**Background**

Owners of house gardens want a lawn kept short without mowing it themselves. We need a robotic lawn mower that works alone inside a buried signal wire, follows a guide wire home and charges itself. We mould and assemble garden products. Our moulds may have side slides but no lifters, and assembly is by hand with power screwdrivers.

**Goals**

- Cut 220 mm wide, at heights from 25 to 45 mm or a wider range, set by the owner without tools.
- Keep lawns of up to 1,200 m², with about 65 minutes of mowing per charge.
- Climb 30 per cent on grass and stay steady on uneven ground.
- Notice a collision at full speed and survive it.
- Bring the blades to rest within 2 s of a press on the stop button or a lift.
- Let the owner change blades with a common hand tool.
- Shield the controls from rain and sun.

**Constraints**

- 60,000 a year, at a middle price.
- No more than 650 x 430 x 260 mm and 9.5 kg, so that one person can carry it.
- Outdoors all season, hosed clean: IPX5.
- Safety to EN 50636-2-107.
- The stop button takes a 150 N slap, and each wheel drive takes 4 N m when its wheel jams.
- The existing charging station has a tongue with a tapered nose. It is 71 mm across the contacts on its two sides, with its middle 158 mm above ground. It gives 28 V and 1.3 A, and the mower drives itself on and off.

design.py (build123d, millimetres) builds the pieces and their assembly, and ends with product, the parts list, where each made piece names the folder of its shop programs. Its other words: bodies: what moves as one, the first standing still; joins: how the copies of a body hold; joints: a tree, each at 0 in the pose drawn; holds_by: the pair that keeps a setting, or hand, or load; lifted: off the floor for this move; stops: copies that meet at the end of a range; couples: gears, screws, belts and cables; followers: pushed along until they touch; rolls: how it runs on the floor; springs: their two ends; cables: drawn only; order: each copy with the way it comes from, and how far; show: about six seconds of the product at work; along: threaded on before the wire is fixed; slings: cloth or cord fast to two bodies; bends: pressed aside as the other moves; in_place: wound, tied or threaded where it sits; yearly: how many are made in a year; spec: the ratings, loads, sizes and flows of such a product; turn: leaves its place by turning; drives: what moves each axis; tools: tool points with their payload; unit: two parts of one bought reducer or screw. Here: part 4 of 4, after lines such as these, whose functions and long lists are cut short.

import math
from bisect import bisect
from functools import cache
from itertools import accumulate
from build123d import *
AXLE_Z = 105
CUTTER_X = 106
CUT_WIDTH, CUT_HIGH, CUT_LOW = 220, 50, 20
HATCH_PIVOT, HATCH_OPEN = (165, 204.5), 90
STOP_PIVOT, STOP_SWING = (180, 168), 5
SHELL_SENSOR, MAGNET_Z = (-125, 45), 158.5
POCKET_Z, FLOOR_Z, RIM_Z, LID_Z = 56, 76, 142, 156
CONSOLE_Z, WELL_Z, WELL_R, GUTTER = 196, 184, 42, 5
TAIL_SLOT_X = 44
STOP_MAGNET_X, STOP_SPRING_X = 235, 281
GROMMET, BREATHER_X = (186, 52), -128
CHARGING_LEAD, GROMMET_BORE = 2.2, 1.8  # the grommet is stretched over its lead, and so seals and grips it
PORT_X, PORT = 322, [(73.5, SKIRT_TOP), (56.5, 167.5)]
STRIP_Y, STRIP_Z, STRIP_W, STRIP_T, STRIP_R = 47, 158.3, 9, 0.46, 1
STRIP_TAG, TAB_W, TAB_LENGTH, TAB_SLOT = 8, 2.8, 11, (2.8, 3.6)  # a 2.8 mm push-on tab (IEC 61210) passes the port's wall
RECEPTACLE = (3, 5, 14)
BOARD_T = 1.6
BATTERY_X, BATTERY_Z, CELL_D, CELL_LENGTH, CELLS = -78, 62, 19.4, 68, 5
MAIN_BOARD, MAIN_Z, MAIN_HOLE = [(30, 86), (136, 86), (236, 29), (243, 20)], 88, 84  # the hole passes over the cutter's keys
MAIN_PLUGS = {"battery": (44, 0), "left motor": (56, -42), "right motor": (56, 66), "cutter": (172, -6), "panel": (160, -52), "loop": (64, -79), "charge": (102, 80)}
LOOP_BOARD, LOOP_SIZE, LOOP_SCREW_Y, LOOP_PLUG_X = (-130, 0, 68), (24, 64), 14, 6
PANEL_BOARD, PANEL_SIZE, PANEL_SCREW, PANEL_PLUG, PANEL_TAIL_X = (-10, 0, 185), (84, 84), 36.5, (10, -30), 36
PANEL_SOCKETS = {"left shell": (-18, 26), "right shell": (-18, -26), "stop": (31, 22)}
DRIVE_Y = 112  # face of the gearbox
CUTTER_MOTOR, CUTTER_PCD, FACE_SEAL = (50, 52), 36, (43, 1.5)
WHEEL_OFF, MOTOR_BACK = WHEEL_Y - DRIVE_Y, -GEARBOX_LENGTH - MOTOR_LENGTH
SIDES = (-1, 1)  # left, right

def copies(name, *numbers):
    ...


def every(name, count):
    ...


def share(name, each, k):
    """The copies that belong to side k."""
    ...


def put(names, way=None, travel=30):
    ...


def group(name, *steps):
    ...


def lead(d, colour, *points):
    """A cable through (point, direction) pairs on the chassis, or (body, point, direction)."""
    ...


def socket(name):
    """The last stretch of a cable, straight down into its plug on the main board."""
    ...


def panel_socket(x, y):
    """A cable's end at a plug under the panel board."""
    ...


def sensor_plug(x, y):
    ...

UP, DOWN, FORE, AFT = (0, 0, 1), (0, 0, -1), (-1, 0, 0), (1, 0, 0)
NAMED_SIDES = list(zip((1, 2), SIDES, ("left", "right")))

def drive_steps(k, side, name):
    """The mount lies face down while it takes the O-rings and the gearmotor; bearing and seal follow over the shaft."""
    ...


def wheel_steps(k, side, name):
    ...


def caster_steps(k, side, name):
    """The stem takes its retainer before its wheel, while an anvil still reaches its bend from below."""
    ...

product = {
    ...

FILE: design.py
    "tools": [{"on": "Cutting disc-1", "at": [CUTTER_X, 0, CUT_HIGH], "payload_kg": 0}],

    # Rails: the battery gives 18 V, 6 A at most, through a fuse and a main switch that the power key closes and the controller holds; switched off, it gives 0.1 mA to clock and charger.
    # The station gives 28 V, 1.3 A through the strips to a charger (1.5 A, then 21.0 V) that feeds the pack without the controller.
    # Converters on the main board give 5 V, 0.3 A (motor Hall sensors, comparators, buzzer) and 3.3 V, 0.3 A (controller, panel, sensors).
    # Each wheel motor (limited to 1.6 A) and the cutter (2.7 A) has a DRV8316 bridge of 8 A and one eight-core lead: three phases, 5 V, ground, three Hall signals.
    # There are no brakes: the bridges short the windings, with 3.5 A in a wheel motor and 7 A in the cutter, which then stands in about 1 s.
    # Two latches on the main board do so without the controller: one is tripped by the stop lever's Hall board, and only the start key frees it;
    # the other by the lift sensor on the main board's tail, when the caster beam has dropped 6 mm.
    # The two shell sensors (collision) and the stop sensor plug into the panel board, which has one twelve-core lead to the main board; the loop board has a lead of its own,
    # and the rear loop coils stand on the main board. The three leads between lid and tub are long enough to be plugged in with the lid held 110 mm up.
    # Each lead is drawn as one round cable, without its cores and its plug
    "cables": [
        lead(4, "red rubber", ((BATTERY_X + 28, 19.2, BATTERY_Z + CELL_D), UP), ((-30, 8, 114), (1, -0.4, 0.5)), ((24, 0, 120), AFT), socket("battery")),
        *(lead(4.5, "yellow rubber", ((12, side * (DRIVE_Y + MOTOR_BACK), AXLE_Z), (0, -side, 0)), ((26, side * 8, 107), AFT), ((44, side * 24, 117), (0.4, side, 0)), ((*MAIN_PLUGS[f"{name} motor"], 102), DOWN),
               socket(f"{name} motor")) for _, side, name in NAMED_SIDES),
        lead(4.5, "blue rubber", ("carrier", (CUTTER_X - CUTTER_MOTOR[0] / 2, 0, 124), FORE), ("carrier", (CUTTER_X - 42, 0, 124), FORE), ((38, 40, 130), (0, 1, 0)), ((CUTTER_X - 10, 84, 126), AFT),
             ((176, 40, 122), (0.4, -0.9, -0.1)), socket("cutter")),
        lead(3, "grey rubber", ((LOOP_BOARD[0] + LOOP_PLUG_X, 0, LOOP_BOARD[2] + BOARD_T), UP), ((-112, -30, 104), (0.6, -0.7, 0.3)), ((-40, -72, 132), AFT), ((30, -76, 132), AFT), socket("loop")),
        lead(4.5, "grey rubber", (panel_socket(*PANEL_PLUG), DOWN), ((-16, 34, 148), (-0.7, 0, -0.7)), ((-75, 36, 126), FORE), ((-108, 0, 124), (0, -1, 0)), ((-70, -40, 132), AFT), ((20, -56, 135), AFT),
             ((125, -58, 122), (0.9, 0.1, -0.3)), socket("panel")),
        lead(0.3, "green plastic", ((TAIL_SLOT_X, 0, CONSOLE_Z), DOWN), ((TAIL_SLOT_X, 0, 184), DOWN), ((36, 0, 176), FORE), (panel_socket(PANEL_TAIL_X, 0), UP)),
        *(lead(2, "grey rubber", sensor_plug(SHELL_SENSOR[0], side * SHELL_SENSOR[1]), ((-104, side * 42, 139), (1, -0.2 * side, 0)), ((-48, side * 28, 156), (0.7, 0, 0.7)), (panel_socket(*PANEL_SOCKETS[f"{name} shell"]), UP))
          for _, side, name in NAMED_SIDES),
        lead(2, "grey rubber", sensor_plug(STOP_MAGNET_X, 0), ((214, -12, 139), (-0.8, -0.6, 0)), ((CUTTER_X, -50, 145), FORE), ((42, -32, 157), (-0.7, 0.35, 0.6)), (panel_socket(*PANEL_SOCKETS["stop"]), UP)),
        *(lead(CHARGING_LEAD, colour, ((PORT_X - RECEPTACLE[2], side * (STRIP_Y + STRIP_TAG), STRIP_Z), FORE), ((204, side * GROMMET[1], 169), FORE), ((GROMMET[0], side * GROMMET[1], LID_Z + 2), DOWN),
               ((GROMMET[0], side * GROMMET[1], 146), DOWN), *[((196, 0, 130), (0, 1, 0))] * (side < 0), ((150, 70, 137 + 1.5 * side), (-0.9, 0.4, 0)), ((60, 89, 137 + 1.5 * side), FORE),
               ((26 - 1.5 * side, 80 + 1.5 * side, 124), (0, -0.5, -1)), ((66, 80 + 2 * side, 112 + side), AFT), ((MAIN_PLUGS["charge"][0] + 1.25 * side, MAIN_PLUGS["charge"][1], MAIN_Z + BOARD_T), DOWN))
          for side, colour in zip(SIDES, ("black rubber", "red rubber"))),
    ],
    "order": [
        put("Lower chassis-1"), put("Main board-1", UP, 115), put(every("Main board screw", 8), UP, 70),
        *(step for side in NAMED_SIDES for step in drive_steps(*side)),
        put("Loop board-1", UP, 85), put(every("Loop board screw", 2), UP, 85), put("Battery-1", UP, 90), put("Battery pad-1", UP, 70), put("Battery clamp-1", UP, 75), put(every("Clamp screw", 2), UP, 70),
        group("beam", put("Caster beam-1"), put("Beam pin-1", AFT, 50), put(every("Upper bush", 2), UP), put(every("Lower bush", 2), DOWN)), put("@beam", UP, 55),
        group("lift arm", put("Lift arm-1"), put("Magnet-6", DOWN)), put("@lift arm", DOWN), put(every("Lift arm screw", 2), DOWN), put("Chassis seal-1", UP, 70),
        # The cutter hangs in the lid by its knob before the housing is closed; the charging lead's receptacles pass the grommets' holes from inside
        group("lid", put("Upper chassis-1"), put("Display lens-1", UP), put("Keypad-1", UP), put("Breather-1", UP), put(every("Grommet", 2), DOWN), put("Magnet-5", DOWN, 55),
              group("panel", put("Panel board-1"), put("Display-1", UP)), put("@panel", DOWN, 60), put(every("Panel screw", 4), DOWN, 60),
              put(every("Hall board", 3), DOWN), put(every("Hall screw", 6), DOWN), put("Stop spring-1", UP),
              group("stop lever", put("Stop button-1"), put("Magnet-3", DOWN)), put("@stop lever", UP, 60), put("Stop pin-1", (0, -1, 0), 55),
              group("cutter", put("Motor carrier-1"), put("Motor O-ring-1", UP, 100), put(["Cutter stator-1", "Cutter rotor-1"], UP, 125), put(every("Cutter motor screw", 3), DOWN),
                    put("Disc hub-1", DOWN), put("Hub set screw-1", AFT, 13), put("Cutter spring-1", UP, 50), put("Height cam-1", UP, 50), put("Cam pin-1", AFT, 35)),
              put("@cutter", DOWN, 65), put("Knob O-ring-1", UP), put("Spindle O-ring-1", UP), put("Height knob-1", UP), put("Knob screw-1", UP), put("Knob cap-1", UP)),
        put("@lid", UP, 110), put(every("Chassis screw", 12), UP), put("Cutter boot-1", DOWN), {"put": ["Boot tie-1"], "in_place": "tied"},
        *(step for side in NAMED_SIDES[::-1] for step in [*caster_steps(*side), *wheel_steps(*side)]),
        put("Disc guard-1", DOWN, 70), put(every("Guard screw", 6), DOWN),
        group("disc", put("Cutting disc-1"), put(every("Blade insert", 3), DOWN), put(every("Blade", 3), DOWN), put(every("Blade screw", 3), DOWN)),
        put("@disc", DOWN, 60), put(every("Disc screw", 3), DOWN),
        group("port", put("Charging port-1"), put(every("Charging strip", 2), AFT, 55), put(every("Strip screw", 2), AFT, 50)),
        put("Rear skirt-1", UP, 180), put(every("Skirt screw", 6), UP), put("@port", UP), put(every("Port screw", 2), UP), put(every("Charging receptacle", 2), FORE, 10),
        group("body", put("Shell-1"), put(every("Magnet", 2), DOWN), put("Bumper-1", FORE, 80), put(every("Bumper screw", 3), DOWN, 80),
              *(put([f"Shell mount-{k}", *copies("Mount core", k, k + 4)], DOWN) for k in (1, 2, 3, 4)), put(share("Mount screw", 4, 2), UP),
              group("cover", put("Top cover-1"), put("Trim ring-1", UP)), put("@cover", UP, 70), put(every("Cover screw", 6), DOWN),
              group("hinge", put("Hinge bracket-1"), group("hatch", put("Hatch-1"), put("Magnet-4", DOWN)), put("@hatch", UP), put("Hinge pin-1", (0, -1, 0), 95)),
              {"put": ["@hinge"], "path": [[4, 0, 0], [0, 0, -190]]}, put(every("Bracket screw", 4), DOWN), put("Hinge cover-1", UP), put(every("Hinge cover screw", 2), DOWN)),
        put("@body", UP, 180), put(share("Mount screw", 4, 1), DOWN, 60),
    ],
    "show": [
        {"move": {"hatch": HATCH_OPEN}, "seconds": 0.8},
        {"move": {"height knob": 180}, "seconds": 0.9},
        {"move": {"hatch": 0, "disc": 720}, "seconds": 0.7},
        {"move": {"roll": 80, "left swivel": 180, "right swivel": -180, "disc": 1800}, "seconds": 0.7},
        {"move": {"roll": 900, "disc": 7200}, "seconds": 2.2, "steady": True},
        {"move": {"roll": 905, "shell": 5, "disc": 7560}, "seconds": 0.2},
        {"move": {"roll": 860, "shell": 0, "disc": 8280}, "seconds": 0.4},
        {"move": {"stop": STOP_SWING, "disc": 8640}, "seconds": 0.5},
    ],
    "spec": {"size": [580, 390, 230], "grams": 8300, "volts": 18, "watts": 33, "run_hours": 1.08, "ip": 5,  # IPX5
             "loads": [{"joint": "stop", "newtons": 150}, {"joint": "left wheel", "newton_metres": 4}]},
}
